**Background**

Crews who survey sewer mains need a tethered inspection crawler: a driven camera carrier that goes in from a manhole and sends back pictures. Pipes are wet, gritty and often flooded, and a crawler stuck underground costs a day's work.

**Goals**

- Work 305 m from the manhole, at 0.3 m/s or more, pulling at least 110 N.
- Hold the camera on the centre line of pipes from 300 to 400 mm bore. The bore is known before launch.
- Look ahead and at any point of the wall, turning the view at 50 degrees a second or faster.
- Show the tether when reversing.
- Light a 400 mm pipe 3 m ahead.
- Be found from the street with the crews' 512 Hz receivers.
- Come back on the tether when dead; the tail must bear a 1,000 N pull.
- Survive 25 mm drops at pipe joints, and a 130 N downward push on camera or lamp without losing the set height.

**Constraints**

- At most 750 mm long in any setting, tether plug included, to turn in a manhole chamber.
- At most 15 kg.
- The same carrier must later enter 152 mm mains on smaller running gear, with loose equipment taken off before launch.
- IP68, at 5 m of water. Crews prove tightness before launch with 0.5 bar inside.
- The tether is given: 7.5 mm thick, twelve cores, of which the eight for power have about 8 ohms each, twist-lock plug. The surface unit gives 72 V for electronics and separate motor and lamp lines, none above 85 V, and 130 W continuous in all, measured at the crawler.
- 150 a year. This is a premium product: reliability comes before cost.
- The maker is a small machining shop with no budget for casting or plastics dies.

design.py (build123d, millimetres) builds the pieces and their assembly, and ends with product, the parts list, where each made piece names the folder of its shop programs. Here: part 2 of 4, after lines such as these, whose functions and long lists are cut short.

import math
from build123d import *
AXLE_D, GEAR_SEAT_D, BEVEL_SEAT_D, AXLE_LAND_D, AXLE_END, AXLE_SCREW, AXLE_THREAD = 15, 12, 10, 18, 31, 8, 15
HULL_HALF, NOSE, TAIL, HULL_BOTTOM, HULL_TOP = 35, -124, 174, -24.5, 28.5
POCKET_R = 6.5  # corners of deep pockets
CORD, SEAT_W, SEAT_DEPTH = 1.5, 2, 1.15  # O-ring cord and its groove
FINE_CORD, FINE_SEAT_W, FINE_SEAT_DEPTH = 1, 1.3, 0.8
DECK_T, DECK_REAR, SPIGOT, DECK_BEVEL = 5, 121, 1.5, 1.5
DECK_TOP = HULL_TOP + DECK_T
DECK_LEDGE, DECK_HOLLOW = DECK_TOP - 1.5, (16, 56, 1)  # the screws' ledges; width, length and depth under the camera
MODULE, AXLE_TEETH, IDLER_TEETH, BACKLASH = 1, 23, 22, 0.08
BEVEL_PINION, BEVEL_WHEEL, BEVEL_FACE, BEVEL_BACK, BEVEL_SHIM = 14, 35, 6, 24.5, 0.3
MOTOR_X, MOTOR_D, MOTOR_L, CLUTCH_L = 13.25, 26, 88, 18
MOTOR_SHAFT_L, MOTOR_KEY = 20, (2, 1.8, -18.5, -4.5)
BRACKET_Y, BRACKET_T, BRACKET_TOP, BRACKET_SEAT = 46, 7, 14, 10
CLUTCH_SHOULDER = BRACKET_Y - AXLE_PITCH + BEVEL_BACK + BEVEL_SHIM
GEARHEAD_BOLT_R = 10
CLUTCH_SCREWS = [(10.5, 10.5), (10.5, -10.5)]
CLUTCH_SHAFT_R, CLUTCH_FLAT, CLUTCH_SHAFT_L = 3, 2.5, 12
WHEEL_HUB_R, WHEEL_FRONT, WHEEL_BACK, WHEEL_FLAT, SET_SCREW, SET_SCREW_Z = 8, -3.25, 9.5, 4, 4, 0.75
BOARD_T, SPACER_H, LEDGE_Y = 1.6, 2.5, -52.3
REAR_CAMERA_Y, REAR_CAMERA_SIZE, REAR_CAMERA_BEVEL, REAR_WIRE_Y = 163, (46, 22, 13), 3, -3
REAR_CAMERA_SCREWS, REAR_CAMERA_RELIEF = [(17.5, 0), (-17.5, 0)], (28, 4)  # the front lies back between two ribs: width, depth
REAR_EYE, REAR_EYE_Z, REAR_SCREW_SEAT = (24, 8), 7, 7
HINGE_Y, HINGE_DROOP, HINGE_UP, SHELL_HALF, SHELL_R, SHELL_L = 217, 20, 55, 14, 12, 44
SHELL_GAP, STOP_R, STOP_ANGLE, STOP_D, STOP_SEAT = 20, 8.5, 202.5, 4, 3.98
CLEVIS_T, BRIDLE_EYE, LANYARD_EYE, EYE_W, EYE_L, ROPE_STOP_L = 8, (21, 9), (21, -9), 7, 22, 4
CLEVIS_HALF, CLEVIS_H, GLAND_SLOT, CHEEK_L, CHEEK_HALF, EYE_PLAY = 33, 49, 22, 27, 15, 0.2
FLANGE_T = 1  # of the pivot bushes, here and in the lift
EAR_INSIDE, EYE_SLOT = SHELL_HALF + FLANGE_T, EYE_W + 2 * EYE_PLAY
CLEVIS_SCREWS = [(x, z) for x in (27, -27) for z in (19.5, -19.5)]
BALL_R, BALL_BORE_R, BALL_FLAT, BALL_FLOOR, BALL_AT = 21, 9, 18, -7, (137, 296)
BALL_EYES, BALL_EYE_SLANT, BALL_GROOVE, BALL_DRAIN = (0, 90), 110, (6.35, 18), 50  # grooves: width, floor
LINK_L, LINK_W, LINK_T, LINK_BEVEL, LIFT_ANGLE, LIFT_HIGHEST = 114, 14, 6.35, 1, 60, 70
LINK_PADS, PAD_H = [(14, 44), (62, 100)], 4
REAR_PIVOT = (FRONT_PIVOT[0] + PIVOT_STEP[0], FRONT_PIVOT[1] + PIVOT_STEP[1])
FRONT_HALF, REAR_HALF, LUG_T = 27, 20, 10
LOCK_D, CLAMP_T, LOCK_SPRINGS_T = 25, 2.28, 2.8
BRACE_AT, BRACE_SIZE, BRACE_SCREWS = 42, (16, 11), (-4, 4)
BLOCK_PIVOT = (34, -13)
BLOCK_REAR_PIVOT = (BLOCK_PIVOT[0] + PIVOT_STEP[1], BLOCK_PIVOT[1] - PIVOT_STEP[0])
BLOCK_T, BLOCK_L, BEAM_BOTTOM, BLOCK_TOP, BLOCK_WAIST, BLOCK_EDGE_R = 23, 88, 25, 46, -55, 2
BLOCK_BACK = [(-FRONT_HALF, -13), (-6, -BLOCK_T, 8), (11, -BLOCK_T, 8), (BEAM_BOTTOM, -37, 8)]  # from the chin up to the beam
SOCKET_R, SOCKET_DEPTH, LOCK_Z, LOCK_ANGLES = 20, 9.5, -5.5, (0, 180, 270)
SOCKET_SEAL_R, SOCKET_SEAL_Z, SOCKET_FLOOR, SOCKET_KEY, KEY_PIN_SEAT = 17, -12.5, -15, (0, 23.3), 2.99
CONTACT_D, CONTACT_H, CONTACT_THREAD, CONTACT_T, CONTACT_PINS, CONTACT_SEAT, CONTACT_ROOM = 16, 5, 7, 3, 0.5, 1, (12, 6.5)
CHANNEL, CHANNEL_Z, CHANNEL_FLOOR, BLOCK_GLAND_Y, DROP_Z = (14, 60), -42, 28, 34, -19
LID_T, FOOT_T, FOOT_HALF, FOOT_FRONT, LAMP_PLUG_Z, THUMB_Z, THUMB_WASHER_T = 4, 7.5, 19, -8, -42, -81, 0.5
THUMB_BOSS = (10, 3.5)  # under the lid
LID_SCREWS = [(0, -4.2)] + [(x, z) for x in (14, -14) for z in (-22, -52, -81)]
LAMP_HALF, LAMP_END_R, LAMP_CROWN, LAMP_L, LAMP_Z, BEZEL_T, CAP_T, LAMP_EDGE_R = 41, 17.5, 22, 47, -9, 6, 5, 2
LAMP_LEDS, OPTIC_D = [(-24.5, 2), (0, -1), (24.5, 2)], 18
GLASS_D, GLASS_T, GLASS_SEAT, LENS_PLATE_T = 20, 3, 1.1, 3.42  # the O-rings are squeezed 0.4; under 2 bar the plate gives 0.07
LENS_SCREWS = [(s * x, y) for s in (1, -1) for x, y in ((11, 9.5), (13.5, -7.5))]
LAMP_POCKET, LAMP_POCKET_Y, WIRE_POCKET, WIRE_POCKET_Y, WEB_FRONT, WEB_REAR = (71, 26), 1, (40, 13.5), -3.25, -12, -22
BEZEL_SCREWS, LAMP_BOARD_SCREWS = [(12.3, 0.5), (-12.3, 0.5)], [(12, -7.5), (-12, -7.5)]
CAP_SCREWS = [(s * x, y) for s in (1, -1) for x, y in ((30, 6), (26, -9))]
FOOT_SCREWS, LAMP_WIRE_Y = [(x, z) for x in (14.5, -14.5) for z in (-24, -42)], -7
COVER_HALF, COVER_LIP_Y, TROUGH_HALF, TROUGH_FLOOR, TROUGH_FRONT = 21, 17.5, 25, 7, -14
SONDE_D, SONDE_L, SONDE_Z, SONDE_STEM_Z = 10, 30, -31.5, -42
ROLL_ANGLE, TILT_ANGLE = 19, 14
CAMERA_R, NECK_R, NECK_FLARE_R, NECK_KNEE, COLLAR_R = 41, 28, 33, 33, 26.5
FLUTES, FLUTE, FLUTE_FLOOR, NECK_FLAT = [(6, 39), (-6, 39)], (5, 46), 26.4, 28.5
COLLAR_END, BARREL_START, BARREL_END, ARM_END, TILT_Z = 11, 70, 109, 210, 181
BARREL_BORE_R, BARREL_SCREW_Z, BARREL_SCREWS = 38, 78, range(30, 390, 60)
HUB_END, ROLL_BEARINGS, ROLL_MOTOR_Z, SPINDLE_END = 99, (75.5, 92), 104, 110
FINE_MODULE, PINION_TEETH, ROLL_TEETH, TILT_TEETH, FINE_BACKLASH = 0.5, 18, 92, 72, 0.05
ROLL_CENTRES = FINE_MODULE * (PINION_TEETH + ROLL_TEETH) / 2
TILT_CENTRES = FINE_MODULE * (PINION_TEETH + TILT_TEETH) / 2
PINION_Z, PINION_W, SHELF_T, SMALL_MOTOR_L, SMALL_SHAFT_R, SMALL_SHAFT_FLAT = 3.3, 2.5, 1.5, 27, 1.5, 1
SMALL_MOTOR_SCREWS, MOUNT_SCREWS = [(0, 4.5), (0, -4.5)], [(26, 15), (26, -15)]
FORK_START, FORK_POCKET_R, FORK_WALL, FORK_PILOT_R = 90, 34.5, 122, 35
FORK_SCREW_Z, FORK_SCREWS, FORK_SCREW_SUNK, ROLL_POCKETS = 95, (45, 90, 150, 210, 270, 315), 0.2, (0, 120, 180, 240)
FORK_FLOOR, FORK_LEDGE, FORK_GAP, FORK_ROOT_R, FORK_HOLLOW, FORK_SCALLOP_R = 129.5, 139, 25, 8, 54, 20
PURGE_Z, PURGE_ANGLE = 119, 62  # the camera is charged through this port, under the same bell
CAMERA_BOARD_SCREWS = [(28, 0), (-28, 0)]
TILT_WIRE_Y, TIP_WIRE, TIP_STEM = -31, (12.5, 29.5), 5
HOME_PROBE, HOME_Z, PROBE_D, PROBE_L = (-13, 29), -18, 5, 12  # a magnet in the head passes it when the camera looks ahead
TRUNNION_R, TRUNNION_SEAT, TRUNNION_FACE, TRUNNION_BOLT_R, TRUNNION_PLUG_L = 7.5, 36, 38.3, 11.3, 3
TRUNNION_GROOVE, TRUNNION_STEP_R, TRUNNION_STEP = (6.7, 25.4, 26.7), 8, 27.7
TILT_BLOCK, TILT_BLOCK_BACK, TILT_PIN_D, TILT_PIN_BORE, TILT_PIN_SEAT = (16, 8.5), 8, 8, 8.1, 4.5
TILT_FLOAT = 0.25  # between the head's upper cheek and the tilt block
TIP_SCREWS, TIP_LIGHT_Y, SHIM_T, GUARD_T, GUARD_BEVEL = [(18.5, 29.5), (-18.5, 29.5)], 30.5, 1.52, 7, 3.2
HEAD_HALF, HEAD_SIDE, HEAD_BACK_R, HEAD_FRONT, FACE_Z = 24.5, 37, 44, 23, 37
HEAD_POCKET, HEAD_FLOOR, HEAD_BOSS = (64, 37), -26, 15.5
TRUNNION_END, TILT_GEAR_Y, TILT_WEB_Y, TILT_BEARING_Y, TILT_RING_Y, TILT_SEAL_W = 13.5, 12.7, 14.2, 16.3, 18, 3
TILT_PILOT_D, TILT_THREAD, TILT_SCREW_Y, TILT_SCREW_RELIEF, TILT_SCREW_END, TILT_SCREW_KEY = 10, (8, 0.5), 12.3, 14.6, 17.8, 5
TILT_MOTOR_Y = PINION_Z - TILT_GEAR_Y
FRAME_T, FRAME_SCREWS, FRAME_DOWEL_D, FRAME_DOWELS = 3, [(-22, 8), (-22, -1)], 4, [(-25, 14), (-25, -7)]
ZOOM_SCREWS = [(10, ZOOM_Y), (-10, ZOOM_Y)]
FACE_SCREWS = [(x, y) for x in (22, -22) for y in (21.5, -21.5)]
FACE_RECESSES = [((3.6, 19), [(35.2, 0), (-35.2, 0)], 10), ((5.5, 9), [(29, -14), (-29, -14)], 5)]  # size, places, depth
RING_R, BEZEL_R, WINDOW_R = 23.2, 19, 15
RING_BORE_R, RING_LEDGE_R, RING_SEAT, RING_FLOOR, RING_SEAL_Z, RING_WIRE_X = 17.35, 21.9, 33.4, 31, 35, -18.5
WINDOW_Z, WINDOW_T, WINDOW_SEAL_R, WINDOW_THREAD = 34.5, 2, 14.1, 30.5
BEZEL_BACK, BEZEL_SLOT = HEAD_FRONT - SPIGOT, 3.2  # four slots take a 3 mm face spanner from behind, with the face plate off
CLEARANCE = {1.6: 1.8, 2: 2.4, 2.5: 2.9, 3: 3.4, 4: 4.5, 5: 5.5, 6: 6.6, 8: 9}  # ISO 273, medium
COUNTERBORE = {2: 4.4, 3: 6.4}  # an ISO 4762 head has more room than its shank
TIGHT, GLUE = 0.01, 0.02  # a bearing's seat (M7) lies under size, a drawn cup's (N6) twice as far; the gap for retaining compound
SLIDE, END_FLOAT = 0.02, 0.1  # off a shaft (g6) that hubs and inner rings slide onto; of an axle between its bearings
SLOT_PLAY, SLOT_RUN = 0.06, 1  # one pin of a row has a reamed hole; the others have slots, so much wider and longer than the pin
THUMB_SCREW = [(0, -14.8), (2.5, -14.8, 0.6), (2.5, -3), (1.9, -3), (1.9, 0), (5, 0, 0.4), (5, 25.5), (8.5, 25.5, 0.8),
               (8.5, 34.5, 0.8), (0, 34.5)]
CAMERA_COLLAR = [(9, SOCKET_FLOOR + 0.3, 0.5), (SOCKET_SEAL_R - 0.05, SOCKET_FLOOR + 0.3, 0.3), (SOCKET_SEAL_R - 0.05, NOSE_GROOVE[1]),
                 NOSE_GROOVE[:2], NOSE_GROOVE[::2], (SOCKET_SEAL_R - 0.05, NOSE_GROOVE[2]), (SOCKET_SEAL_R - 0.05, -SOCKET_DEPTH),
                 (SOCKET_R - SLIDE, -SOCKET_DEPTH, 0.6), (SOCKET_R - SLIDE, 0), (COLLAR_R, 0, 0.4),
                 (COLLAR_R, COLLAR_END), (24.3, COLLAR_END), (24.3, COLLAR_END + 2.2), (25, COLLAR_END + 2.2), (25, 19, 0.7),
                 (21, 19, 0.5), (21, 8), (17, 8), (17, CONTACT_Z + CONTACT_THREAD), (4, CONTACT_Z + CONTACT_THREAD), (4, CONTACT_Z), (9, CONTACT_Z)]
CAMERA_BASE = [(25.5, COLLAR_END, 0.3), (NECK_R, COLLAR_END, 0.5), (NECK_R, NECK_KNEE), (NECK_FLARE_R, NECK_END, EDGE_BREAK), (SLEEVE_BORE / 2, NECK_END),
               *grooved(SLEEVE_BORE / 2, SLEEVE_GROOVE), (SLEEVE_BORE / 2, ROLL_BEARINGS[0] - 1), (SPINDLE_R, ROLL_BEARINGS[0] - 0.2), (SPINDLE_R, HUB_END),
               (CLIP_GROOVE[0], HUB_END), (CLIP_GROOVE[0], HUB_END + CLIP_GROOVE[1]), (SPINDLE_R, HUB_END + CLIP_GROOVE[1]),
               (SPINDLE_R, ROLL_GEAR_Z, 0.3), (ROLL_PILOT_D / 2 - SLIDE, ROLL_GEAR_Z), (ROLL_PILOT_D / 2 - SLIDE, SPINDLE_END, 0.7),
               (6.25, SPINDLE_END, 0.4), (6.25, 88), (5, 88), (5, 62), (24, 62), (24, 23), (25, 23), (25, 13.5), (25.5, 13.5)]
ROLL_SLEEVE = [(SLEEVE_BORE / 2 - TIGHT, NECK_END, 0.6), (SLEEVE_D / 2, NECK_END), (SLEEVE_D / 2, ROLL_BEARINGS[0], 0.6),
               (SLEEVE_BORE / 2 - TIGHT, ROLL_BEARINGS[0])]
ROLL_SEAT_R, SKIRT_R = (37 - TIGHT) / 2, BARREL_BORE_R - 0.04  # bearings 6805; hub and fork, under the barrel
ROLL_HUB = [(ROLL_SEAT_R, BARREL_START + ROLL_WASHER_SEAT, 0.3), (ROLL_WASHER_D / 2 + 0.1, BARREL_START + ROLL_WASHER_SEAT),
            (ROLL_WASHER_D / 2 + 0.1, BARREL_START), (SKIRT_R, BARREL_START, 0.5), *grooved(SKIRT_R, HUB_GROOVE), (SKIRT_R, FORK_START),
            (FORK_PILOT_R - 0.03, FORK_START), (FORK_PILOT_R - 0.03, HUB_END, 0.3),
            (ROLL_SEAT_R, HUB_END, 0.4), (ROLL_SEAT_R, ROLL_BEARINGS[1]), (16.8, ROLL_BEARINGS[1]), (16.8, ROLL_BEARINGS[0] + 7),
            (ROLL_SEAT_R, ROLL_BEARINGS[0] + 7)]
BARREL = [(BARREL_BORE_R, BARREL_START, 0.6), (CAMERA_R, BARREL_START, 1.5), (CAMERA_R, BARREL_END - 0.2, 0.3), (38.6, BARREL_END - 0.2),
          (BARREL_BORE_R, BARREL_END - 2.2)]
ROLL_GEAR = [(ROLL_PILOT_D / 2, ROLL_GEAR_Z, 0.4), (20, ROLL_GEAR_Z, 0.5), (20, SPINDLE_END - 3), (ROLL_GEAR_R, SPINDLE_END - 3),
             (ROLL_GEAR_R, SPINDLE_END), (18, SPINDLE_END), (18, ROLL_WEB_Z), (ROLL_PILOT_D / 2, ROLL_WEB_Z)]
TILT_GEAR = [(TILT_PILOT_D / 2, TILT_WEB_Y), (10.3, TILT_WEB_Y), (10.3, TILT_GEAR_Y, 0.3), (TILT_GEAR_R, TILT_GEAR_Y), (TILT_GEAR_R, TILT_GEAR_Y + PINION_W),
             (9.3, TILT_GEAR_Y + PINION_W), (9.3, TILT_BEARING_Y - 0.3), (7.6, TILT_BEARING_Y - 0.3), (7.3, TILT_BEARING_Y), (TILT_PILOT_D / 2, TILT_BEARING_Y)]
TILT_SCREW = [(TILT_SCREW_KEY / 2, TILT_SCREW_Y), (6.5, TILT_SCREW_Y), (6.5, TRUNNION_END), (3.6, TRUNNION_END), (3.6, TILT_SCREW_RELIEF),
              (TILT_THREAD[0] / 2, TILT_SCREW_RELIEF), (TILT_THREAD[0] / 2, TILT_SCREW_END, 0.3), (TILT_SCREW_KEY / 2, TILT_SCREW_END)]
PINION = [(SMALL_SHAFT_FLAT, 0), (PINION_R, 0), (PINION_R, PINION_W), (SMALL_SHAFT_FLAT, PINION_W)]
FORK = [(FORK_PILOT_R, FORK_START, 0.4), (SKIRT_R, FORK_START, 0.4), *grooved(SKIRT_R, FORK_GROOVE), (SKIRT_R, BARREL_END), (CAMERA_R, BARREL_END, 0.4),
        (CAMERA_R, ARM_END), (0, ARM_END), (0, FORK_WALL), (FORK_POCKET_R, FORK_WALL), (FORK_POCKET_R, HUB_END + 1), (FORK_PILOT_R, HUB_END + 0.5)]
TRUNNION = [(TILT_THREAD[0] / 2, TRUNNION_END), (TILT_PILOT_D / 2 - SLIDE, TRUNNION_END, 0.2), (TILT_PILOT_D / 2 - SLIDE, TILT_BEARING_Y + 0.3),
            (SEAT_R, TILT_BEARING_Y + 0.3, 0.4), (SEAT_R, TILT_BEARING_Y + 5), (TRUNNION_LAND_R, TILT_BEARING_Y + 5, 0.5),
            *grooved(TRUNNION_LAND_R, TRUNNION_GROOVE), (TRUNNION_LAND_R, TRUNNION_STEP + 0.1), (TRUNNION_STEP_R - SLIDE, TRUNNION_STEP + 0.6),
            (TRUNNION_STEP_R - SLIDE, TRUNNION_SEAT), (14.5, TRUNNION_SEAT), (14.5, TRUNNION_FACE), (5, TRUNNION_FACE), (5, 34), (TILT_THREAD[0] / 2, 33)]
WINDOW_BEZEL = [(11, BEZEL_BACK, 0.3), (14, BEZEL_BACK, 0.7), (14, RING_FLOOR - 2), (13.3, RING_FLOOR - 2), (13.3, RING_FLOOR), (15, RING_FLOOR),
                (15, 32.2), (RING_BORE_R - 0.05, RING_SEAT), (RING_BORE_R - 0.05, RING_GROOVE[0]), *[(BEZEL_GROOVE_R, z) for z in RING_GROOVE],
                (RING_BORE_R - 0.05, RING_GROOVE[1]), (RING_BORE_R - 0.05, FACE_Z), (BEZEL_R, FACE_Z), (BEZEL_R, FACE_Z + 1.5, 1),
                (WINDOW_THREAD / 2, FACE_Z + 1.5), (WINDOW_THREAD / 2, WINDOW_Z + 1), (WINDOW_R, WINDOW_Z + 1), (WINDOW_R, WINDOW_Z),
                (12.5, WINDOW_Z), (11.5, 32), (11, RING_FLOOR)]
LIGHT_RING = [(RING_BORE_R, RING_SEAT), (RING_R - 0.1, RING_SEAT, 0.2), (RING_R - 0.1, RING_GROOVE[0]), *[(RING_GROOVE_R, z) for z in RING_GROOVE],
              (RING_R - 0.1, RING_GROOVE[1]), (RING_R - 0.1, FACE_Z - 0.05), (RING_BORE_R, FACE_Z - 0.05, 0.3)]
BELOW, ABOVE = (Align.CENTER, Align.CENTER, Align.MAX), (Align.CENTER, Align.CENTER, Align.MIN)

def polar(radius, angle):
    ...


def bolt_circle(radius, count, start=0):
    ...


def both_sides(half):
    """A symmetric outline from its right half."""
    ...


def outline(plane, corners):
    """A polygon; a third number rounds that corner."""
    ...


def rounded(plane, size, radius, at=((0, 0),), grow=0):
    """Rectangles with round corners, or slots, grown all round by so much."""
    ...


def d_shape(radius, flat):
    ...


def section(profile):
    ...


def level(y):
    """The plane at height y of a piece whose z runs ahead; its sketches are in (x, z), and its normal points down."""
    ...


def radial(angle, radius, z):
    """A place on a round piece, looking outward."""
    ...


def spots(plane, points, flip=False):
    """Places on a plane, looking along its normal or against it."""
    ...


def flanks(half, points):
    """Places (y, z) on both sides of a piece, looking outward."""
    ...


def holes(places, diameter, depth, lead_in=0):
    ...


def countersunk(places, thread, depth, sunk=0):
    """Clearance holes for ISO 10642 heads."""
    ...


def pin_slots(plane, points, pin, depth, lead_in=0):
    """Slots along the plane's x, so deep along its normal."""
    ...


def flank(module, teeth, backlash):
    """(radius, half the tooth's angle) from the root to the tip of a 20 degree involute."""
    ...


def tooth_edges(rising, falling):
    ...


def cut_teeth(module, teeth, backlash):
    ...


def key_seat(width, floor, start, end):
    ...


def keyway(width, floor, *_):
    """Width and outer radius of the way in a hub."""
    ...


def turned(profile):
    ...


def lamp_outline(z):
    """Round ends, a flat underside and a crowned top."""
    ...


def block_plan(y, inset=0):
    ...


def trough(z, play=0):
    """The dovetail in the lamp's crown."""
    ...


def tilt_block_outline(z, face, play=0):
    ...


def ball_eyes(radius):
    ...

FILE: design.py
# ---------------------------------------------------------------- tail
def make_rear_camera_housing():
    (width, depth, height), (between, rib) = REAR_CAMERA_SIZE, REAR_CAMERA_RELIEF
    front, eaves = -depth / 2 - rib, height - REAR_CAMERA_BEVEL
    with BuildPart() as housing:
        extrude(outline(level(depth / 2), both_sides([(width / 2, 0), (width / 2, height, 6)])), depth + rib)
        extrude(outline(Plane.YZ, [(front, eaves), (front + REAR_CAMERA_BEVEL, height), (front, height)]), width / 2, both=True, mode=Mode.SUBTRACT)
        relief = rounded(Plane.XY.offset(eaves), (between, 4 * rib), rib, [(0, front - rib)])
        extrude(relief, -eaves, mode=Mode.SUBTRACT)
        extrude(relief, REAR_CAMERA_BEVEL, taper=-45, mode=Mode.SUBTRACT)
        extrude(rounded(level(depth / 2), REAR_EYE, 3.5, [(0, REAR_EYE_Z)]), 10, mode=Mode.SUBTRACT)
        extrude(rounded(level(depth / 2), (16, 7), 3.5, [(0, REAR_EYE_Z)]), 19, mode=Mode.SUBTRACT)
        holes(spots(Plane.XY, [(0, REAR_WIRE_Y)], True), 7, REAR_EYE_Z)
        holes(spots(Plane.XY, [(0, REAR_WIRE_Y)], True), 12, SEAT_DEPTH)
        holes(spots(Plane.XY.offset(height), REAR_CAMERA_SCREWS), CLEARANCE[3], height)
        holes(spots(Plane.XY.offset(height), REAR_CAMERA_SCREWS), 6, height - REAR_SCREW_SEAT)
    return housing.part


def make_tail_clevis():  # it drops over the tail gland once that is tight; each rope eye lies between an ear and a cheek
    reach, ear = HINGE_Y - TAIL, EAR_INSIDE + LINK_T
    with BuildPart() as clevis:
        extrude(outline(Plane.YZ.offset(EAR_INSIDE), [(0, -CHEEK_HALF), (CHEEK_L, -CHEEK_HALF), (reach + SHELL_R, -10.5, 10),
                                                      (reach + SHELL_R, 10.5, 10), (CHEEK_L, CHEEK_HALF), (0, CHEEK_HALF)]), LINK_T)
        extrude(outline(Plane.YZ.offset(ear), [(0, -CHEEK_HALF), (CHEEK_L, -CHEEK_HALF, 6), (CHEEK_L, CHEEK_HALF, 6), (0, CHEEK_HALF)]), CLEVIS_HALF - ear)
        extrude(rounded(Plane.XY, (EYE_SLOT, 2 * CHEEK_L), 3.3, [(ear + EYE_SLOT / 2, CLEVIS_T + 1 + CHEEK_L)]), CHEEK_HALF, both=True, mode=Mode.SUBTRACT)
        mirror(about=Plane.YZ)
        extrude(rounded(level(CLEVIS_T), (2 * CLEVIS_HALF, CLEVIS_H), 5), CLEVIS_T)
        extrude(rounded(level(CLEVIS_T), (GLAND_SLOT, CLEVIS_H + GLAND_SLOT), GLAND_SLOT / 2, [(0, -CLEVIS_H / 2)]), CLEVIS_T, mode=Mode.SUBTRACT)
        holes(spots(level(0), CLEVIS_SCREWS), CLEARANCE[5], CLEVIS_T)
        holes(flanks(ear, [(reach, 0)]), 8, LINK_T)
        holes(flanks(CLEVIS_HALF, [BRIDLE_EYE, LANYARD_EYE]), 6, CLEVIS_HALF - EAR_INSIDE)
        y, z = polar(STOP_R, STOP_ANGLE)
        holes(flanks(ear, [(reach + y, z)]), STOP_SEAT, LINK_T)
    return clevis.part


def make_connector_shell():
    with BuildPart() as shell:
        with BuildSketch(Plane.YZ):
            Circle(SHELL_R)
            Rectangle(SHELL_L, 2 * SHELL_R, align=(Align.MIN, Align.CENTER))
        extrude(amount=SHELL_HALF, both=True)
        extrude(rounded(Plane.XY, (SHELL_HALF, 2 * SHELL_GAP), 4.2), SHELL_R, both=True, mode=Mode.SUBTRACT)
        holes(flanks(SHELL_HALF, [(0, 0)]), 5, SHELL_HALF / 2)
        holes(spots(level(SHELL_L), [(0, 0)], True), 16, 14)
        holes(spots(level(SHELL_L), [(0, 0)], True), 8, SHELL_L)
        # the stop pins run in these slots
        with BuildSketch(Plane.YZ.offset(SHELL_HALF), Plane.YZ.offset(3 - SHELL_HALF)):
            with BuildLine():
                path = CenterArc((0, 0), STOP_R, STOP_ANGLE + HINGE_DROOP - HINGE_UP + 1, HINGE_UP - 2)
            SlotArc(path, STOP_D + 0.3)
        extrude(amount=-3, mode=Mode.SUBTRACT)
    return shell.part


def make_tow_ball():  # the lowering hook takes the crawler by it
    with BuildPart() as ball:
        Sphere(BALL_R, rotation=(0, 0, 225))
        split(bisect_by=Plane.XY.offset(BALL_FLAT), keep=Keep.BOTTOM)
        split(bisect_by=Plane.XY.offset(-BALL_FLAT), keep=Keep.TOP)
        holes([Pos(0, 0, BALL_FLAT)], 2 * BALL_BORE_R, BALL_FLAT - BALL_FLOOR)
        width, floor = BALL_GROOVE
        with BuildSketch():
            with PolarLocations(floor + width, 4):
                SlotOverall(2 * width, width)
        extrude(amount=BALL_R, both=True, mode=Mode.SUBTRACT)
        holes(ball_eyes(BALL_R), 4.5, BALL_R - 3)
        holes([radial(BALL_DRAIN, BALL_R, 0)], 3, BALL_R)
    return ball.part


# ---------------------------------------------------------------- lift
def link_outline():
    return rounded(Plane.XY, (LINK_L + LINK_W, LINK_W), LINK_W / 2, [(LINK_L / 2, 0)])


def make_front_link():
    with BuildPart() as link:
        extrude(link_outline(), LINK_T)
        chamfer(link.edges().group_by(Axis.Z)[-1], LINK_BEVEL)
        holes(spots(Plane.XY.offset(LINK_T), [(0, 0), (LINK_L, 0)]), 8, LINK_T)
    return link.part


def make_rear_link():
    with BuildPart() as link:
        extrude(link_outline(), LINK_T)
        Cylinder(LOCK_D / 2, LINK_T, align=ABOVE)
        for start, end in LINK_PADS:
            edge, top = LINK_W / 2, LINK_W / 2 + PAD_H
            extrude(outline(Plane.XY, [(start, edge), (end, edge), (end - PAD_H, top, 2), (start + PAD_H, top, 2)]), LINK_T)
        # the heel meets the deck at the top of the lift
        drop = REAR_PIVOT[1] - DECK_TOP
        extrude(outline(Plane.XY.rotated((0, 0, LIFT_HIGHEST - 180)), [(0, 0), (-3, -11), (2, -drop, 2), (12, -drop, 1), (12, 0)]), LINK_T)
        holes([Pos(0, 0, LINK_T)], 6.3, LINK_T)
        holes([Pos(LINK_L, 0, LINK_T)], 8, LINK_T)
        holes([Pos(BRACE_AT + x, 0, LINK_T) for x in BRACE_SCREWS], CLEARANCE[3], LINK_T)
    return link.part


def make_clamp_plate():  # it stands on the deck, so that the link can't turn the lock screw
    with BuildPart() as plate:
        with BuildSketch():
            Circle(LOCK_D / 2)
            Rectangle(LOCK_D, REAR_PIVOT[1] - DECK_LEDGE - 0.2, align=(Align.CENTER, Align.MAX))
        extrude(amount=CLAMP_T)
        holes([Pos(0, 0, CLAMP_T)], CLEARANCE[6], CLAMP_T)
    return plate.part


def make_lift_brace():
    half = REAR_HALF + FLANGE_T
    with BuildPart() as brace:
        extrude(rounded(Plane.XY, BRACE_SIZE, 1.5), half, both=True)
        for s in (1, -1):
            holes(spots(Plane.XY.offset(s * half), [(x, 0) for x in BRACE_SCREWS], s < 0), 3, 8)
    return brace.part


def make_socket_block():
    with BuildPart() as block:
        with BuildSketch():
            Circle(FRONT_HALF)
            Rectangle(2 * FRONT_HALF, BLOCK_TOP, align=(Align.CENTER, Align.MIN))
        extrude(amount=-BLOCK_L / 2)
        side = [(-FRONT_HALF, 0), *BLOCK_BACK, (BEAM_BOTTOM, -BLOCK_L / 2), (CHANNEL_FLOOR, -BLOCK_L / 2), (BEAM_BOTTOM, -10), (BEAM_BOTTOM, 0)]
        extrude(outline(Plane.YZ, side), FRONT_HALF, both=True, mode=Mode.INTERSECT)
        extrude(block_plan(BLOCK_TOP), BLOCK_TOP - BEAM_BOTTOM)
        fillet(block.edges().group_by(Axis.Z)[-1].sort_by(Axis.Y)[:-1], BLOCK_EDGE_R)
        holes([Pos()], 2 * SOCKET_R, SOCKET_DEPTH + 0.3, 0.3)
        holes([Pos(0, 0, -SOCKET_DEPTH - 0.3)], 2 * SOCKET_SEAL_R, -SOCKET_FLOOR - SOCKET_DEPTH - 0.3, 0.7)
        holes([Pos(0, 0, SOCKET_FLOOR)], CONTACT_D, CONTACT_SEAT)
        holes([Pos(0, 0, SOCKET_FLOOR)], *CONTACT_ROOM)
        holes([Pos(*SOCKET_KEY)], KEY_PIN_SEAT, 5.5)
        top = level(BLOCK_TOP)
        extrude(rounded(top, CHANNEL, 4.2, [(0, CHANNEL_Z)]), BLOCK_TOP - CHANNEL_FLOOR, mode=Mode.SUBTRACT)
        extrude(rounded(top, CHANNEL, 4.2, [(0, CHANNEL_Z)], FINE_SEAT_W - 0.1), FINE_SEAT_DEPTH, mode=Mode.SUBTRACT)
        holes(spots(level(CHANNEL_FLOOR), [(0, DROP_Z)], True), 4.5, CHANNEL_FLOOR - CONTACT_ROOM[0] / 2 + 1)
        holes(spots(top, LID_SCREWS, True), 3, 8)
        holes(spots(top, [(0, THUMB_Z)], True), THUMB_BOSS[0] + 0.5, THUMB_BOSS[1] + 0.5)
        holes(spots(Plane.XY.offset(-BLOCK_L), [(0, BLOCK_GLAND_Y)], True), 9, 18)
        holes(spots(Plane.XY.offset(-BLOCK_L), [(0, BLOCK_GLAND_Y)], True), 10, 9)
        holes(flanks(FRONT_HALF, [BLOCK_PIVOT]) + flanks(REAR_HALF, [BLOCK_REAR_PIVOT]), 5, 10)
        countersunk([radial(a, FRONT_HALF, LOCK_Z) for a in LOCK_ANGLES], 4, FRONT_HALF - SOCKET_R + 1)
    return block.part


def make_socket_lid():
    with BuildPart() as lid:
        extrude(block_plan(LID_T, 2), LID_T)
        extrude(rounded(level(0), CHANNEL, 4.2, [(0, CHANNEL_Z)], -0.1), SPIGOT)
        countersunk(spots(level(LID_T), LID_SCREWS, True), 3, LID_T)
        holes(spots(level(LID_T), [(0, LAMP_PLUG_Z)], True), 8, LID_T + SPIGOT)
        with Locations(*spots(level(0), [(0, THUMB_Z)])):
            Cylinder(THUMB_BOSS[0] / 2, THUMB_BOSS[1], align=ABOVE)
        holes(spots(level(LID_T), [(0, THUMB_Z)], True), 5, LID_T + THUMB_BOSS[1])
    return lid.part


# ---------------------------------------------------------------- lamp
def make_lamp_foot():
    with BuildPart() as foot:
        extrude(outline(level(FOOT_T), both_sides([(FOOT_HALF, FOOT_FRONT, 3), (FOOT_HALF, -62, 6), (8, -BLOCK_L, 4)])), FOOT_T)
        holes(spots(level(0), [(0, LAMP_PLUG_Z)]), CONTACT_D, FOOT_T, 0.6)  # the socket's O-ring seals in this bore
        holes(spots(level(FOOT_T), [(0, LAMP_PLUG_Z)], True), CONTACT_D + 2 * SEAT_W, SEAT_DEPTH)
        holes(spots(level(0), [(0, THUMB_Z)]), CLEARANCE[5], FOOT_T)
        countersunk(spots(level(0), [(x, z + LAMP_Z) for x, z in FOOT_SCREWS]), 3, FOOT_T)
        holes([Pos(0, FOOT_T / 2, FOOT_FRONT)], 3, 8)
    return foot.part

def make_lamp_housing():
    middle, low, rear = [(0, LAMP_POCKET_Y)], [(0, WIRE_POCKET_Y)], Plane.XY.offset(-LAMP_L)
    with BuildPart() as housing:
        extrude(lamp_outline(0), -LAMP_L)
        extrude(rounded(Plane.XY, LAMP_POCKET, 13, middle), WEB_FRONT, mode=Mode.SUBTRACT)
        extrude(rounded(Plane.XY, LAMP_POCKET, 13, middle, FINE_SEAT_W - 0.1), -FINE_SEAT_DEPTH, mode=Mode.SUBTRACT)
        extrude(rounded(rear, WIRE_POCKET, 4.2, low), LAMP_L + WEB_REAR, mode=Mode.SUBTRACT)
        extrude(rounded(rear, WIRE_POCKET, 4.2, low, FINE_SEAT_W - 0.1), FINE_SEAT_DEPTH, mode=Mode.SUBTRACT)
        extrude(trough(TROUGH_FRONT), -LAMP_L, mode=Mode.SUBTRACT)
        with Locations((0, COVER_LIP_Y, 0)):
            Box(2 * COVER_HALF, LAMP_CROWN, LAMP_L, align=(Align.CENTER, Align.MIN, Align.MAX), mode=Mode.SUBTRACT)
        holes(spots(level(TROUGH_FLOOR), [(0, SONDE_STEM_Z)], True), 4.5, TROUGH_FLOOR)
        holes([Pos(0, LAMP_WIRE_Y, WEB_FRONT)], 6, WEB_FRONT - WEB_REAR)
        holes(spots(Plane.XY.offset(WEB_FRONT), BEZEL_SCREWS), CLEARANCE[2.5], WEB_FRONT - WEB_REAR)
        holes(spots(Plane.XY.offset(WEB_FRONT), LAMP_BOARD_SCREWS), 2.5, 8)
        holes(spots(rear, CAP_SCREWS, True), 3, 7.5)
        holes(spots(level(-LAMP_END_R), FOOT_SCREWS), 3, 6.2)
        plug = spots(level(-LAMP_END_R), [(0, LAMP_PLUG_Z - LAMP_Z)])
        holes(plug, CONTACT_D, CONTACT_SEAT)
        holes(plug, CONTACT_ROOM[0], LAMP_END_R + WIRE_POCKET_Y)
    return housing.part


def make_sonde_cover():  # it slides in from behind, and the cap shuts it in
    with BuildPart() as cover:
        extrude(trough(-0.1, 0.1), 0.2 - LAMP_L)
        extrude(lamp_outline(0), -LAMP_L, mode=Mode.INTERSECT)
        Box(2 * LAMP_HALF, 2 * COVER_LIP_Y + 0.2, 0.1 - TROUGH_FRONT, align=BELOW, mode=Mode.SUBTRACT)
        extrude(rounded(Plane.XY, (SONDE_D, 2 * SONDE_D), SONDE_D / 2, [(0, TROUGH_FLOOR)], 0.1), -LAMP_L, mode=Mode.SUBTRACT)
    return cover.part


def make_lamp_bezel():
    inside = Plane.XY.offset(-SPIGOT)
    with BuildPart() as bezel:
        extrude(lamp_outline(0), BEZEL_T)
        fillet(bezel.edges().group_by(Axis.Z)[-1], LAMP_EDGE_R)
        extrude(rounded(Plane.XY, LAMP_POCKET, 13, [(0, LAMP_POCKET_Y)], -0.1), -SPIGOT)
        holes(spots(Plane.XY.offset(BEZEL_T), LAMP_LEDS), OPTIC_D - 1, BEZEL_T + SPIGOT, 2)
        holes(spots(inside, LAMP_LEDS, True), GLASS_D, GLASS_T + GLASS_SEAT)
        holes(spots(inside, BEZEL_SCREWS + LENS_SCREWS, True), 2.5, 6)
    return bezel.part


def make_lens_plate():  # holds the three glasses on their O-rings, against the water
    top = Plane.XY.offset(LENS_PLATE_T)
    with BuildPart() as plate:
        extrude(rounded(Plane.XY, LAMP_POCKET, 13, [(0, LAMP_POCKET_Y)], -0.3), LENS_PLATE_T)
        holes(spots(top, LAMP_LEDS), OPTIC_D - 0.5, LENS_PLATE_T)
        holes(spots(top, BEZEL_SCREWS + LENS_SCREWS), CLEARANCE[2.5], LENS_PLATE_T)
    return plate.part


def make_lamp_cap():
    with BuildPart() as cap:
        extrude(lamp_outline(0), -CAP_T)
        fillet(cap.edges().group_by(Axis.Z)[0], LAMP_EDGE_R)
        extrude(rounded(Plane.XY, WIRE_POCKET, 4.2, [(0, WIRE_POCKET_Y)], -0.1), SPIGOT)
        countersunk(spots(Plane.XY.offset(-CAP_T), CAP_SCREWS, True), 3, CAP_T)
    return cap.part


def make_lamp_board():
    with BuildPart() as board:
        extrude(rounded(Plane.XY, LAMP_POCKET, 13, [(0, LAMP_POCKET_Y)], -0.4), BOARD_T)
        holes(spots(Plane.XY.offset(BOARD_T), LAMP_BOARD_SCREWS + BEZEL_SCREWS), 2.7, BOARD_T)
    return board.part


def make_thumb_screw():
    return turned(THUMB_SCREW)


# ---------------------------------------------------------------- camera
def make_camera_collar():
    with BuildPart() as collar:
        revolve(section(CAMERA_COLLAR), Axis.Z)
        holes(spots(Plane.XY, [SOCKET_KEY], True), 3.1, 6)
        holes([radial(a, SOCKET_R, LOCK_Z) for a in LOCK_ANGLES], 4, 8)
    return collar.part


def make_camera_base():
    with BuildPart() as base:
        revolve(section(CAMERA_BASE), Axis.Z)
        extrude(rounded(level(FLUTE_FLOOR), FLUTE, 2.5, FLUTES), -NECK_R, mode=Mode.SUBTRACT)
        Box(2 * NECK_FLAT, 2 * CAMERA_R, SPINDLE_END, align=ABOVE, mode=Mode.INTERSECT)
    return base.part


def make_roll_seal_sleeve():  # the hard, ground land of the roll seal
    return turned(ROLL_SLEEVE)


def make_roll_hub():
    with BuildPart() as hub:
        revolve(section(ROLL_HUB), Axis.Z)
        with BuildSketch(Plane.XY.offset(HUB_END)):
            with Locations(*[Rot(0, 0, a) * Pos(ROLL_CENTRES, 0) for a in ROLL_POCKETS]):
                RectangleRounded(12, 22, 5.5)
        extrude(amount=-24, mode=Mode.SUBTRACT)
        holes([radial(a, BARREL_BORE_R, BARREL_SCREW_Z) for a in BARREL_SCREWS], 3, 7)
        holes(spots(Plane.XY.offset(HUB_END), MOUNT_SCREWS), 2.5, 11.5)
        holes(spots(Plane.XY.offset(HUB_END), MOUNT_SCREWS), 4, 3)
        holes([radial(a, FORK_PILOT_R, FORK_SCREW_Z) for a in FORK_SCREWS], 3, 7)
    return hub.part


def make_barrel():
    with BuildPart() as barrel:
        revolve(section(BARREL), Axis.Z)
        holes([radial(a, CAMERA_R + 0.2, BARREL_SCREW_Z) for a in BARREL_SCREWS], CLEARANCE[3], 4, 2)
    return barrel.part


def make_roll_gear():
    with BuildPart() as gear:
        revolve(section(ROLL_GEAR), Axis.Z)
        cut_teeth(FINE_MODULE, ROLL_TEETH, FINE_BACKLASH)
    return gear.part


def make_tilt_gear():
    with BuildPart() as gear:
        revolve(section(TILT_GEAR), Axis.Z)
        cut_teeth(FINE_MODULE, TILT_TEETH, FINE_BACKLASH)
    return gear.part


def make_pinion():
    with BuildPart() as gear:
        revolve(section(PINION), Axis.Z)
        cut_teeth(FINE_MODULE, PINION_TEETH, FINE_BACKLASH)
        extrude(d_shape(SMALL_SHAFT_R + GLUE, SMALL_SHAFT_FLAT + GLUE), PINION_W, mode=Mode.SUBTRACT)
    return gear.part


def make_roll_motor_mount():
    height = ROLL_MOTOR_Z - HUB_END
    top = Plane.XY.offset(height + SHELF_T)
    with BuildPart() as mount:
        Cylinder(FORK_POCKET_R - 0.7, height + SHELF_T, align=ABOVE)
        extrude(rounded(Plane.XY, (20, 38), 2, [(32, 0)]), height + SHELF_T, mode=Mode.INTERSECT)
        Box(2 * CAMERA_R, 23, height, align=ABOVE, mode=Mode.SUBTRACT)
        extrude(rounded(top, (14, 4), 2, [(32.5, 8.8)]), -SHELF_T, mode=Mode.SUBTRACT)
        holes(spots(top, [(ROLL_CENTRES, 0)]), 4.1, SHELF_T)
        holes(spots(top, [(ROLL_CENTRES, y) for _, y in SMALL_MOTOR_SCREWS]), CLEARANCE[1.6], SHELF_T)
        holes(spots(top, MOUNT_SCREWS), CLEARANCE[2.5], height + SHELF_T)
        holes(spots(Plane.XY, MOUNT_SCREWS, True), 4, 3.2)
    return mount.part


def make_fork():
    with BuildPart() as fork:
        revolve(section(FORK), Axis.Z)
        with Locations((0, 0, FORK_LEDGE)):
            Box(3 * CAMERA_R, 2 * FORK_GAP, ARM_END, align=ABOVE, mode=Mode.SUBTRACT)
        # the root is hollow where the head swings through, and its ledges are scalloped
        extrude(rounded(Plane.XY.offset(FORK_LEDGE), (FORK_HOLLOW, 2 * FORK_GAP), FORK_ROOT_R), FORK_FLOOR - FORK_LEDGE, mode=Mode.SUBTRACT)
        with Locations((0, 0, FORK_FLOOR + 0.5 + FORK_SCALLOP_R)):
            Cylinder(FORK_SCALLOP_R, 3 * CAMERA_R, rotation=(0, -90, 0), mode=Mode.SUBTRACT)
        under = spots(level(-CAMERA_R), [(0, TILT_Z)])
        holes(under, 29.4, CAMERA_R - TRUNNION_SEAT)
        holes(under, 2 * (TRUNNION_STEP_R + FINE_SEAT_W), CAMERA_R - TRUNNION_SEAT + FINE_SEAT_DEPTH)
        holes(under, 2 * TRUNNION_STEP_R, CAMERA_R - TRUNNION_STEP)
        holes(spots(level(-TRUNNION_STEP), [(0, TILT_Z)]), 2 * TRUNNION_R, TRUNNION_STEP, 0.4)
        extrude(tilt_block_outline(TILT_Z - TILT_BLOCK_BACK, HEAD_HALF), CAMERA_R, mode=Mode.SUBTRACT)
        holes(spots(Plane.XY.offset(FORK_WALL), [HOME_PROBE], True), PROBE_D, TILT_Z + HOME_Z + 2 - FORK_WALL)
        countersunk([radial(a + ROLL_ANGLE, SKIRT_R + FORK_SCREW_SUNK, FORK_SCREW_Z) for a in FORK_SCREWS], 3, 4, 2 * FORK_SCREW_SUNK)
        holes(spots(level(-TRUNNION_SEAT), [(x, TILT_Z + z) for x, z in bolt_circle(TRUNNION_BOLT_R, 4, 45)]), 2.5, 7.5)
        tips = Plane.XY.offset(ARM_END)
        holes(spots(tips, [(s * x, s * y) for s in (1, -1) for x, y in TIP_SCREWS]), 2.5, 9.5)
        holes(spots(tips, [(s * TIP_WIRE[0], s * TIP_WIRE[1]) for s in (1, -1)]), 4.5, ARM_END - FORK_WALL)
        holes([Pos(0, TILT_WIRE_Y, TILT_Z - 5)], 6, TILT_Z - 5 - FORK_WALL)
        holes(spots(Plane.XY.offset(FORK_WALL), CAMERA_BOARD_SCREWS, True), 2.5, 5.6)
        holes([radial(PURGE_ANGLE, CAMERA_R + 0.2, PURGE_Z)], 4, 7.5, 3)
    return fork.part


def make_trunnion():
    with BuildPart() as trunnion:
        revolve(section(TRUNNION), Axis.Z)
        holes([radial(270, TRUNNION_STEP_R, -TILT_WIRE_Y)], 5.5, TRUNNION_STEP_R)
        countersunk(spots(Plane.XY.offset(TRUNNION_FACE), bolt_circle(TRUNNION_BOLT_R, 4, 45)), 2.5, TRUNNION_FACE - TRUNNION_SEAT)
    return trunnion.part


def make_tilt_clutch_screw():  # a hexagon driver turns it through the open trunnion; the slip ring's shaft then takes the same way
    with BuildPart() as screw:
        revolve(section(TILT_SCREW), Axis.Z)
        with BuildSketch():
            RegularPolygon(TILT_SCREW_KEY / 2 + SLIDE, 6, major_radius=False)
        extrude(amount=TILT_SCREW_END, mode=Mode.SUBTRACT)
    return screw.part


def make_tilt_block():  # the upper bearing; it goes into the arm with the head, and the tip guard shuts it in
    with BuildPart() as block:
        extrude(tilt_block_outline(-TILT_BLOCK_BACK, HEAD_HALF + TILT_FLOAT, SLOT_PLAY / 2), TILT_BLOCK_BACK + ARM_END - TILT_Z)
        holes(spots(level(HEAD_HALF), [(0, 0)]), TILT_PIN_BORE, CAMERA_R - HEAD_HALF)
    return block.part


def make_tip_shim():
    with BuildPart() as shim:
        Cylinder(CAMERA_R, SHIM_T, align=ABOVE)
        split(bisect_by=level(FORK_GAP), keep=Keep.BOTTOM)
        extrude(rounded(Plane.XY, (30.4, 7.4), 2, [(0, TIP_LIGHT_Y)]), SHIM_T, mode=Mode.SUBTRACT)
        holes(spots(Plane.XY.offset(SHIM_T), TIP_SCREWS), CLEARANCE[2.5], SHIM_T)
    return shim.part


def make_tip_guard():
    with BuildPart() as guard:
        revolve(section([(0, 0), (CAMERA_R, 0), (CAMERA_R, GUARD_T, GUARD_BEVEL), (0, GUARD_T)]), Axis.Z)
        split(bisect_by=level(FORK_GAP), keep=Keep.BOTTOM)
        extrude(rounded(Plane.XY, (23, 5.5), 2, [(0, TIP_LIGHT_Y)]), GUARD_T, mode=Mode.SUBTRACT)
        countersunk(spots(Plane.XY.offset(GUARD_T), TIP_SCREWS), 2.5, GUARD_T)
    return guard.part


def make_head():
    front = Plane.XY.offset(HEAD_FRONT)
    with BuildPart() as head:
        facets = both_sides([(HEAD_SIDE - 7, -HEAD_HALF), (HEAD_SIDE, -12), (HEAD_SIDE, 12), (HEAD_SIDE - 7, HEAD_HALF)])
        extrude(outline(front, facets), -HEAD_FRONT - HEAD_BACK_R + 4)
        with BuildSketch(Plane.XZ):
            Circle(HEAD_BACK_R)
            Rectangle(2 * HEAD_BACK_R, HEAD_BACK_R, align=(Align.CENTER, Align.MIN))
        extrude(amount=HEAD_HALF, both=True, mode=Mode.INTERSECT)
        extrude(rounded(front, HEAD_POCKET, POCKET_R), 13 - HEAD_FRONT, mode=Mode.SUBTRACT)
        # a boss in the lower wall takes seal and bearing; the upper wall is closed
        x, y = HEAD_POCKET[0] / 2, HEAD_POCKET[1] / 2
        extrude(outline(front, both_sides([(11, -HEAD_BOSS), (15, -y, POCKET_R), (x, -y, POCKET_R), (x, y, POCKET_R)])),
                HEAD_FLOOR - HEAD_FRONT, mode=Mode.SUBTRACT)
        extrude(rounded(front, HEAD_POCKET, POCKET_R, grow=FINE_SEAT_W - 0.1), -FINE_SEAT_DEPTH, mode=Mode.SUBTRACT)
        under = spots(level(-HEAD_HALF), [(0, 0)])
        holes(under, 21 - TIGHT, HEAD_HALF - TILT_BEARING_Y, 0.3)  # seat of a bearing 6801
        holes(under, 19, HEAD_HALF - HEAD_BOSS)
        holes(spots(level(HEAD_HALF), [(0, 0)], True), TILT_PIN_D, TILT_PIN_SEAT + 0.5)
        holes(spots(level(HEAD_HALF), [(HOME_PROBE[0], HOME_Z)], True), 6.1, 3.3)
        holes(spots(Plane.XY.offset(HEAD_FLOOR), FRAME_DOWELS), FRAME_DOWEL_D, 4)
        holes(spots(front, FACE_SCREWS), 2, 6)
        holes(spots(Plane.XY.offset(HEAD_FLOOR), FRAME_SCREWS), 5, 7.5)
    return head.part


def make_head_frame():
    low = TILT_MOTOR_Y - SHELF_T
    with BuildPart() as frame:
        extrude(outline(Plane.XY.offset(HEAD_FLOOR), [(-29, low, 4), (29, low), (29, 18, 4), (-29, 18, 4)]), FRAME_T)
        extrude(outline(level(TILT_MOTOR_Y), [(16.5, HEAD_FLOOR), (29, HEAD_FLOOR), (29, 8), (16.5, 8)]), SHELF_T)
        extrude(outline(level(TILT_MOTOR_Y), [(16.5, HEAD_FLOOR), (29, HEAD_FLOOR), (29, -7), (16.5, -7)]), -4)
        holes(spots(level(low), [(TILT_CENTRES, 0)]), 4.1, SHELF_T)
        holes(spots(level(low), [(TILT_CENTRES, z) for _, z in SMALL_MOTOR_SCREWS]), CLEARANCE[1.6], SHELF_T)
        holes(spots(Plane.XY.offset(HEAD_FLOOR), FRAME_SCREWS, True), CLEARANCE[5], FRAME_T)
        holes(spots(Plane.XY.offset(HEAD_FLOOR), FRAME_DOWELS[1:], True), FRAME_DOWEL_D, FRAME_T)
        pin_slots(Plane((*FRAME_DOWELS[0], HEAD_FLOOR), x_dir=(0, 1, 0)), [(0, 0)], FRAME_DOWEL_D, FRAME_T)
        countersunk(spots(Plane.XY.offset(HEAD_FLOOR), ZOOM_SCREWS, True), 2.5, FRAME_T)
    return frame.part


def make_face_plate():
    front, edge = Plane.XY.offset(FACE_Z), CAMERA_R - 2
    with BuildPart() as plate:
        facets = both_sides([(edge + 0.5, HEAD_FRONT), (edge + 0.5, HEAD_FRONT + 1.5), (34, FACE_Z - 5), (26, FACE_Z)])
        extrude(outline(Plane.XZ, facets), HEAD_HALF, both=True)
        Cylinder(edge, FACE_Z, align=ABOVE, mode=Mode.INTERSECT)
        extrude(rounded(Plane.XY.offset(HEAD_FRONT), HEAD_POCKET, POCKET_R, grow=-0.1), -SPIGOT)
        holes([front.location], 2 * RING_R, FACE_Z - RING_SEAT, 0.3)
        holes([front.location], 2 * RING_LEDGE_R, FACE_Z - RING_FLOOR)
        holes([front.location], 28, FACE_Z)
        extrude(rounded(Plane.XY.offset(RING_FLOOR), (5.5, 8), 2.75, [(RING_WIRE_X, 0)]), -RING_FLOOR, mode=Mode.SUBTRACT)
        for size, places, depth in FACE_RECESSES:
            extrude(rounded(front, size, size[0] / 2, places), -depth, mode=Mode.SUBTRACT)
        holes(spots(front, FACE_SCREWS), CLEARANCE[2], FACE_Z - HEAD_FRONT)
        holes(spots(front, FACE_SCREWS), COUNTERBORE[2], 2.3)
    return plate.part


def make_window_bezel():  # its flange holds the light ring in
    with BuildPart() as bezel:
        revolve(section(WINDOW_BEZEL), Axis.Z)
        with BuildSketch(Plane.XY.offset(WINDOW_Z)):
            Circle(WINDOW_SEAL_R + FINE_SEAT_W / 2)
            Circle(WINDOW_SEAL_R - FINE_SEAT_W / 2, mode=Mode.SUBTRACT)
        extrude(amount=-FINE_SEAT_DEPTH, mode=Mode.SUBTRACT)
        with Locations(*[Pos(0, 0, BEZEL_BACK) * Rot(0, 0, a) for a in (0, 90)]):
            Box(2 * BEZEL_R, BEZEL_SLOT, BEZEL_SLOT, align=ABOVE, mode=Mode.SUBTRACT)
    return bezel.part


def make_light_ring():
    return turned(LIGHT_RING)


def make_ring_board():
    return ring(30.4, 2 * RING_LEDGE_R - 0.4, 1)


def make_camera_board():
    with BuildPart() as board:
        Cylinder(FORK_POCKET_R - 1, BOARD_T, align=ABOVE)
        Box(2 * CAMERA_R, 42, BOARD_T, align=ABOVE, mode=Mode.INTERSECT)
        holes(spots(Plane.XY.offset(BOARD_T), CAMERA_BOARD_SCREWS), 2.7, BOARD_T)
    return board.part


# ---------------------------------------------------------------- bought parts
def ring(bore, outside, width):
    return turned([(bore / 2, 0), (outside / 2, 0), (outside / 2, width), (bore / 2, width)])


def stepped(*steps):
    """A solid round part from (diameter, from z, to z)."""
    with BuildPart() as piece:
        for diameter, low, high in steps:
            with Locations((0, 0, low)):
                Cylinder(diameter / 2, high - low, align=ABOVE)
    return piece.part


def socket_screw(profile, key, depth):
    with BuildPart() as screw:
        revolve(section(profile), Axis.Z)
        with BuildSketch(Plane.XY.offset(profile[-1][1])):
            RegularPolygon(key / 2, 6, major_radius=False)
        extrude(amount=-depth, mode=Mode.SUBTRACT)
    return screw.part


def cap_screw(d, length):  # ISO 4762
    head, key = {1.6: (3, 1.5), 2: (3.8, 1.5), 2.5: (4.5, 2), 3: (5.5, 2.5), 4: (7, 3), 5: (8.5, 4), 6: (10, 5), 8: (13, 6)}[d]
    return socket_screw([(0, -length), (d / 2, -length, 0.12 * d), (d / 2, 0), (head / 2, 0), (head / 2, d, 0.1 * d), (0, d)], key, 0.55 * d)


def flat_screw(d, length):  # ISO 10642
    key = {2.5: 1.5, 3: 2, 4: 2.5, 5: 3}[d]
    return socket_screw([(0, -length), (d / 2, -length, 0.1 * d), (d / 2, -0.62 * d), (1.12 * d, 0), (0, 0)], key, 0.44 * d)


def button_screw(d, length):  # ISO 7380
    (r, key), high = {3: (2.85, 2), 8: (7, 5)}[d], 0.55 * d
    dome = [(r, 0.15 * high), (0.9 * r, 0.4 * high), (0.7 * r, 0.75 * high), (0.42 * r, high), (0, high)]
    return socket_screw([(0, -length), (d / 2, -length, 0.1 * d), (d / 2, 0), (r, 0), *dome], key, d / 3)


def set_screw(d, length):  # ISO 4026
    return socket_screw([(0, -length), (d / 2, -length, 0.12 * d), (d / 2, 0), (0, 0)], d / 2, 0.4 * length)


def make_nose_screw():  # ISO 2009
    with BuildPart() as screw:
        revolve(section([(0, -10), (2.5, -10, 0.5), (2.5, -2.7), (5.2, 0), (0, 0)]), Axis.Z)
        Box(12, 1.2, 2.4, rotation=(0, 0, -40), mode=Mode.SUBTRACT)
    return screw.part


def make_lift_lock_screw():  # ISO 4017: a spanner reaches it from above, with the wheels on
    with BuildPart() as screw:
        revolve(section([(0, -20), (3, -20, 0.6), (3, 0), (0, 0)]), Axis.Z)
        with BuildSketch():
            RegularPolygon(5, 6, major_radius=False)
        extrude(amount=4)
    return screw.part


def thin_nut(thread, flats, height):
    with BuildPart() as nut:
        with BuildSketch():
            RegularPolygon(flats / 2, 6, major_radius=False)
            Circle(thread / 2, mode=Mode.SUBTRACT)
        extrude(amount=height)
    return nut.part


def make_locknut():  # ISO 7040 M5
    with BuildPart() as nut:
        add(thin_nut(5, 8, 4.7))
        revolve(section([(2.5, 4.7), (3.75, 4.7), (3.2, 6.2), (2.5, 6.2)]), Axis.Z)
    return nut.part


def disc_spring(bore, outside, thickness, height):
    """As it sits, pressed down to that height."""
    return turned([(bore / 2, height - thickness), (outside / 2, 0), (outside / 2, thickness), (bore / 2, height)])


def circlip(groove_r, outside, thickness):
    with BuildPart() as clip:
        add(ring(2 * groove_r, outside, thickness))
        Box(CAMERA_R, 2, 3, align=(Align.MAX, Align.CENTER, Align.CENTER), mode=Mode.SUBTRACT)
    return clip.part


def make_trunnion_plug():
    return socket_screw([(0, -TRUNNION_PLUG_L), (5, -TRUNNION_PLUG_L, 0.4), (5, 0), (7, 0), (7, 1.8, 0.4), (0, 1.8)], 4, 2.5)


def make_window_ring():
    with BuildPart() as piece:
        revolve(section([(14, 0), (WINDOW_THREAD / 2, 0), (WINDOW_THREAD / 2, 2), (14, 2, 0.5)]), Axis.Z)
        with Locations((0, 0, 2)):
            Box(2 * BEZEL_R, 1.2, 1.2, mode=Mode.SUBTRACT)
    return piece.part


def shoulder_screw(length):
    return socket_screw([(0, -7), (2.5, -7, 0.5), (2.5, 0), (2.98, 0), (2.98, length), (5.5, length), (5.5, length + 3, 0.6), (0, length + 3)], 3, 2.2)


def make_pivot_bush():
    return turned([(3, 0.05), (6, 0.05), (6, FLANGE_T), (4, FLANGE_T), (4, FLANGE_T + LINK_T, 0.3), (3, FLANGE_T + LINK_T)])


def make_fill_valve():
    return socket_screw([(0, -8), (4, -8, 0.4), (4, 0), (7.5, 0), (7.5, 2, 0.5), (5, 2), (5, 3.2, 0.8), (0, 3.2)], 4, 2.5)


def dowel(d, length):  # ISO 2338
    return turned([(0, 0), (d / 2, 0, 0.1 * d), (d / 2, length, 0.1 * d), (0, length)])


def key(seat, start, end):  # DIN 6885 AB: one end is cut square
    with BuildPart() as piece:
        add(key_seat(*seat))
        with Locations((0, 0, start)):
            Box(2 * AXLE_D, AXLE_D, end - start, align=ABOVE, mode=Mode.INTERSECT)
    return piece.part


def o_ring(bore, cord):
    with BuildPart() as piece:
        Torus((bore + cord) / 2, cord / 2)
    return piece.part


def laid_ring(size, radius, grow, cord):
    """An O-ring as it lies in an oblong groove."""
    path = rounded(Plane.XY, size, radius, grow=grow).wire()
    with BuildPart() as piece:
        with BuildSketch(Plane(path @ 0, z_dir=path % 0)):
            Circle(cord / 2)
        sweep(path=path)
    return piece.part


def make_tilt_bearing():
    return turned([(7.5, 0.3), (9.2, 0.3), (9.2, 0), (10.5, 0), (10.5, 5), (9.2, 5), (9.2, 4.7), (7.5, 4.7),
                   (7.5, 3.2), (7, 3.2), (7, 1.8), (7.5, 1.8)])


def make_tilt_bearing_inner_ring():
    return turned([(6, 0), (7.45, 0), (7.45, 1.75), (6.95, 1.75), (6.95, 3.25), (7.45, 3.25), (7.45, 5), (6, 5)])

def lip_seal(shaft, outside, width):
    r, lip = shaft / 2, shaft / 2 - 0.15
    return turned([(r + 1, 0), (outside / 2, 0, 0.3), (outside / 2, width), (r + 1, width), (lip, 0.85 * width), (lip, 0.75 * width),
                   (r + 0.8, width / 2), (lip, 0.25 * width), (lip, 0.15 * width)])


def gland(thread, cable):
    length, flats, cap, height = {10: (7, 13, 14.5, 18), 12: (8, 15, 16.7, 22)}[thread]
    with BuildPart() as piece:
        revolve(section([(0, -length), (thread / 2, -length), (thread / 2, 5.5), (cap / 2, 5.5), (cap / 2, height - 5),
                         (thread / 2, height), (0, height)]), Axis.Z)
        with BuildSketch():
            RegularPolygon(flats / 2, 6, major_radius=False)
        extrude(amount=3.5)
        holes([Pos(0, 0, height)], cable, height + length)
    return piece.part


def bevel_gear(teeth, mate, bore, hub_r, front, back):
    """A straight bevel gear with its cone's apex at the origin."""
    cone, distance = math.atan2(teeth, mate), MODULE * math.hypot(teeth, mate) / 2
    virtual, toe = teeth / math.cos(cone), 1 - BEVEL_FACE / distance

    def on_back_cone(radius, angle, scale=1):
        up, across = polar(radius, angle)
        up -= MODULE * virtual / 2
        return Vector(distance * math.sin(cone) + up * math.cos(cone), across, distance * math.cos(cone) - up * math.sin(cone)) * scale

    shape = flank(MODULE, virtual, 2 * BACKLASH)
    root, shape = shape[0][0], [(shape[0][0] - 0.3, shape[0][1]), *shape[-3:]]
    heel, nose = on_back_cone(root, 0), on_back_cone(root, 0, toe)
    ends = []
    for scale in (0.995, toe + 0.005):
        rising, falling = ([on_back_cone(r, s * a, scale) for r, a in shape] for s in (-1, 1))
        ends.append(Wire([*tooth_edges(rising, falling), Edge.make_line(rising[0], falling[0])]))
    if front is None:
        body = [(bore / 2, nose.Z), (nose.X, nose.Z), (heel.X, heel.Z), (hub_r, heel.Z + 0.3), (hub_r, back), (bore / 2, back)]
    else:
        body = [(bore / 2, front), (hub_r, front), (hub_r, nose.Z), (nose.X, nose.Z), (heel.X, heel.Z), (heel.X - 2.5, back), (bore / 2, back)]
    with BuildPart() as gear:
        revolve(section(body), Axis.Z)
        with PolarLocations(0, teeth):
            add(Solid.make_loft(ends, True))
    return gear.part


def make_bevel_pinion():
    with BuildPart() as gear:
        add(bevel_gear(BEVEL_PINION, BEVEL_WHEEL, 4, 5, None, BEVEL_BACK))
        extrude(d_shape(CLUTCH_SHAFT_R + GLUE, CLUTCH_FLAT + GLUE), 25, mode=Mode.SUBTRACT)
    return gear.part


def make_bevel_wheel():
    with BuildPart() as gear:
        add(bevel_gear(BEVEL_WHEEL, BEVEL_PINION, 4, WHEEL_HUB_R, WHEEL_FRONT, WHEEL_BACK))
        extrude(Rot(0, 0, 180) * d_shape(BEVEL_SEAT_D / 2, WHEEL_FLAT), WHEEL_BACK, both=True, mode=Mode.SUBTRACT)
        holes([radial(90, WHEEL_HUB_R, SET_SCREW_Z)], SET_SCREW, WHEEL_HUB_R - WHEEL_FLAT)
    return gear.part


def make_drive_gearmotor():
    with BuildPart() as motor:
        revolve(section([(0, 0), (3.05, 0), (3.05, -2), (5.98, -2), (5.98, 0), (MOTOR_D / 2, 0, 0.3), (MOTOR_D / 2, 31), (12.5, 31.5),
                         (MOTOR_D / 2, 32), (MOTOR_D / 2, MOTOR_L, 1), (0, MOTOR_L)]), Axis.Z)
        holes(spots(Plane.XY, [(0, 0)], True), 6.1, 10)
        holes(spots(Plane.XY, bolt_circle(GEARHEAD_BOLT_R, 3, 90), True), 2.5, 6)
    return motor.part


def make_gearmotor_shaft():  # with its key
    with BuildPart() as shaft:
        add(stepped((6, -MOTOR_SHAFT_L, 10)))
        add(key_seat(*MOTOR_KEY))
    return shaft.part


def make_clutch_field():
    with BuildPart() as field:
        revolve(section([(4.55, -CLUTCH_L), (12.5, -CLUTCH_L, 0.5), (12.5, 0), (5.98, 0), (5.98, 2), (5.3, 2), (5.3, -2.95), (7.05, -2.95),
                         (7.05, -15.05), (4.55, -15.05)]), Axis.Z)
        extrude(rounded(Plane.XY, (25.6, 25.6), 2), -2)
        holes([Pos()], 10.6, 2)
        holes(spots(Plane.XY, CLUTCH_SCREWS), CLEARANCE[2], 2)
    return field.part


def make_clutch_rotor():
    depth = MOTOR_SHAFT_L - BRACKET_T + 4.5
    width, radius = keyway(*MOTOR_KEY)
    with BuildPart() as rotor:
        revolve(section([(0, CLUTCH_SHOULDER), (4.5, CLUTCH_SHOULDER), (4.5, -15), (7, -15), (7, -3), (5.25, -3), (5.25, 4), (0, 4)]), Axis.Z)
        extrude(Pos(0, 0, -CLUTCH_L) * d_shape(CLUTCH_SHAFT_R, CLUTCH_FLAT), -CLUTCH_SHAFT_L)
        holes([Pos(0, 0, 4)], 6, depth)
        with Locations((0, 0, 4)):
            Box(radius, width, depth, align=(Align.MIN, Align.CENTER, Align.MAX), mode=Mode.SUBTRACT)
    return rotor.part
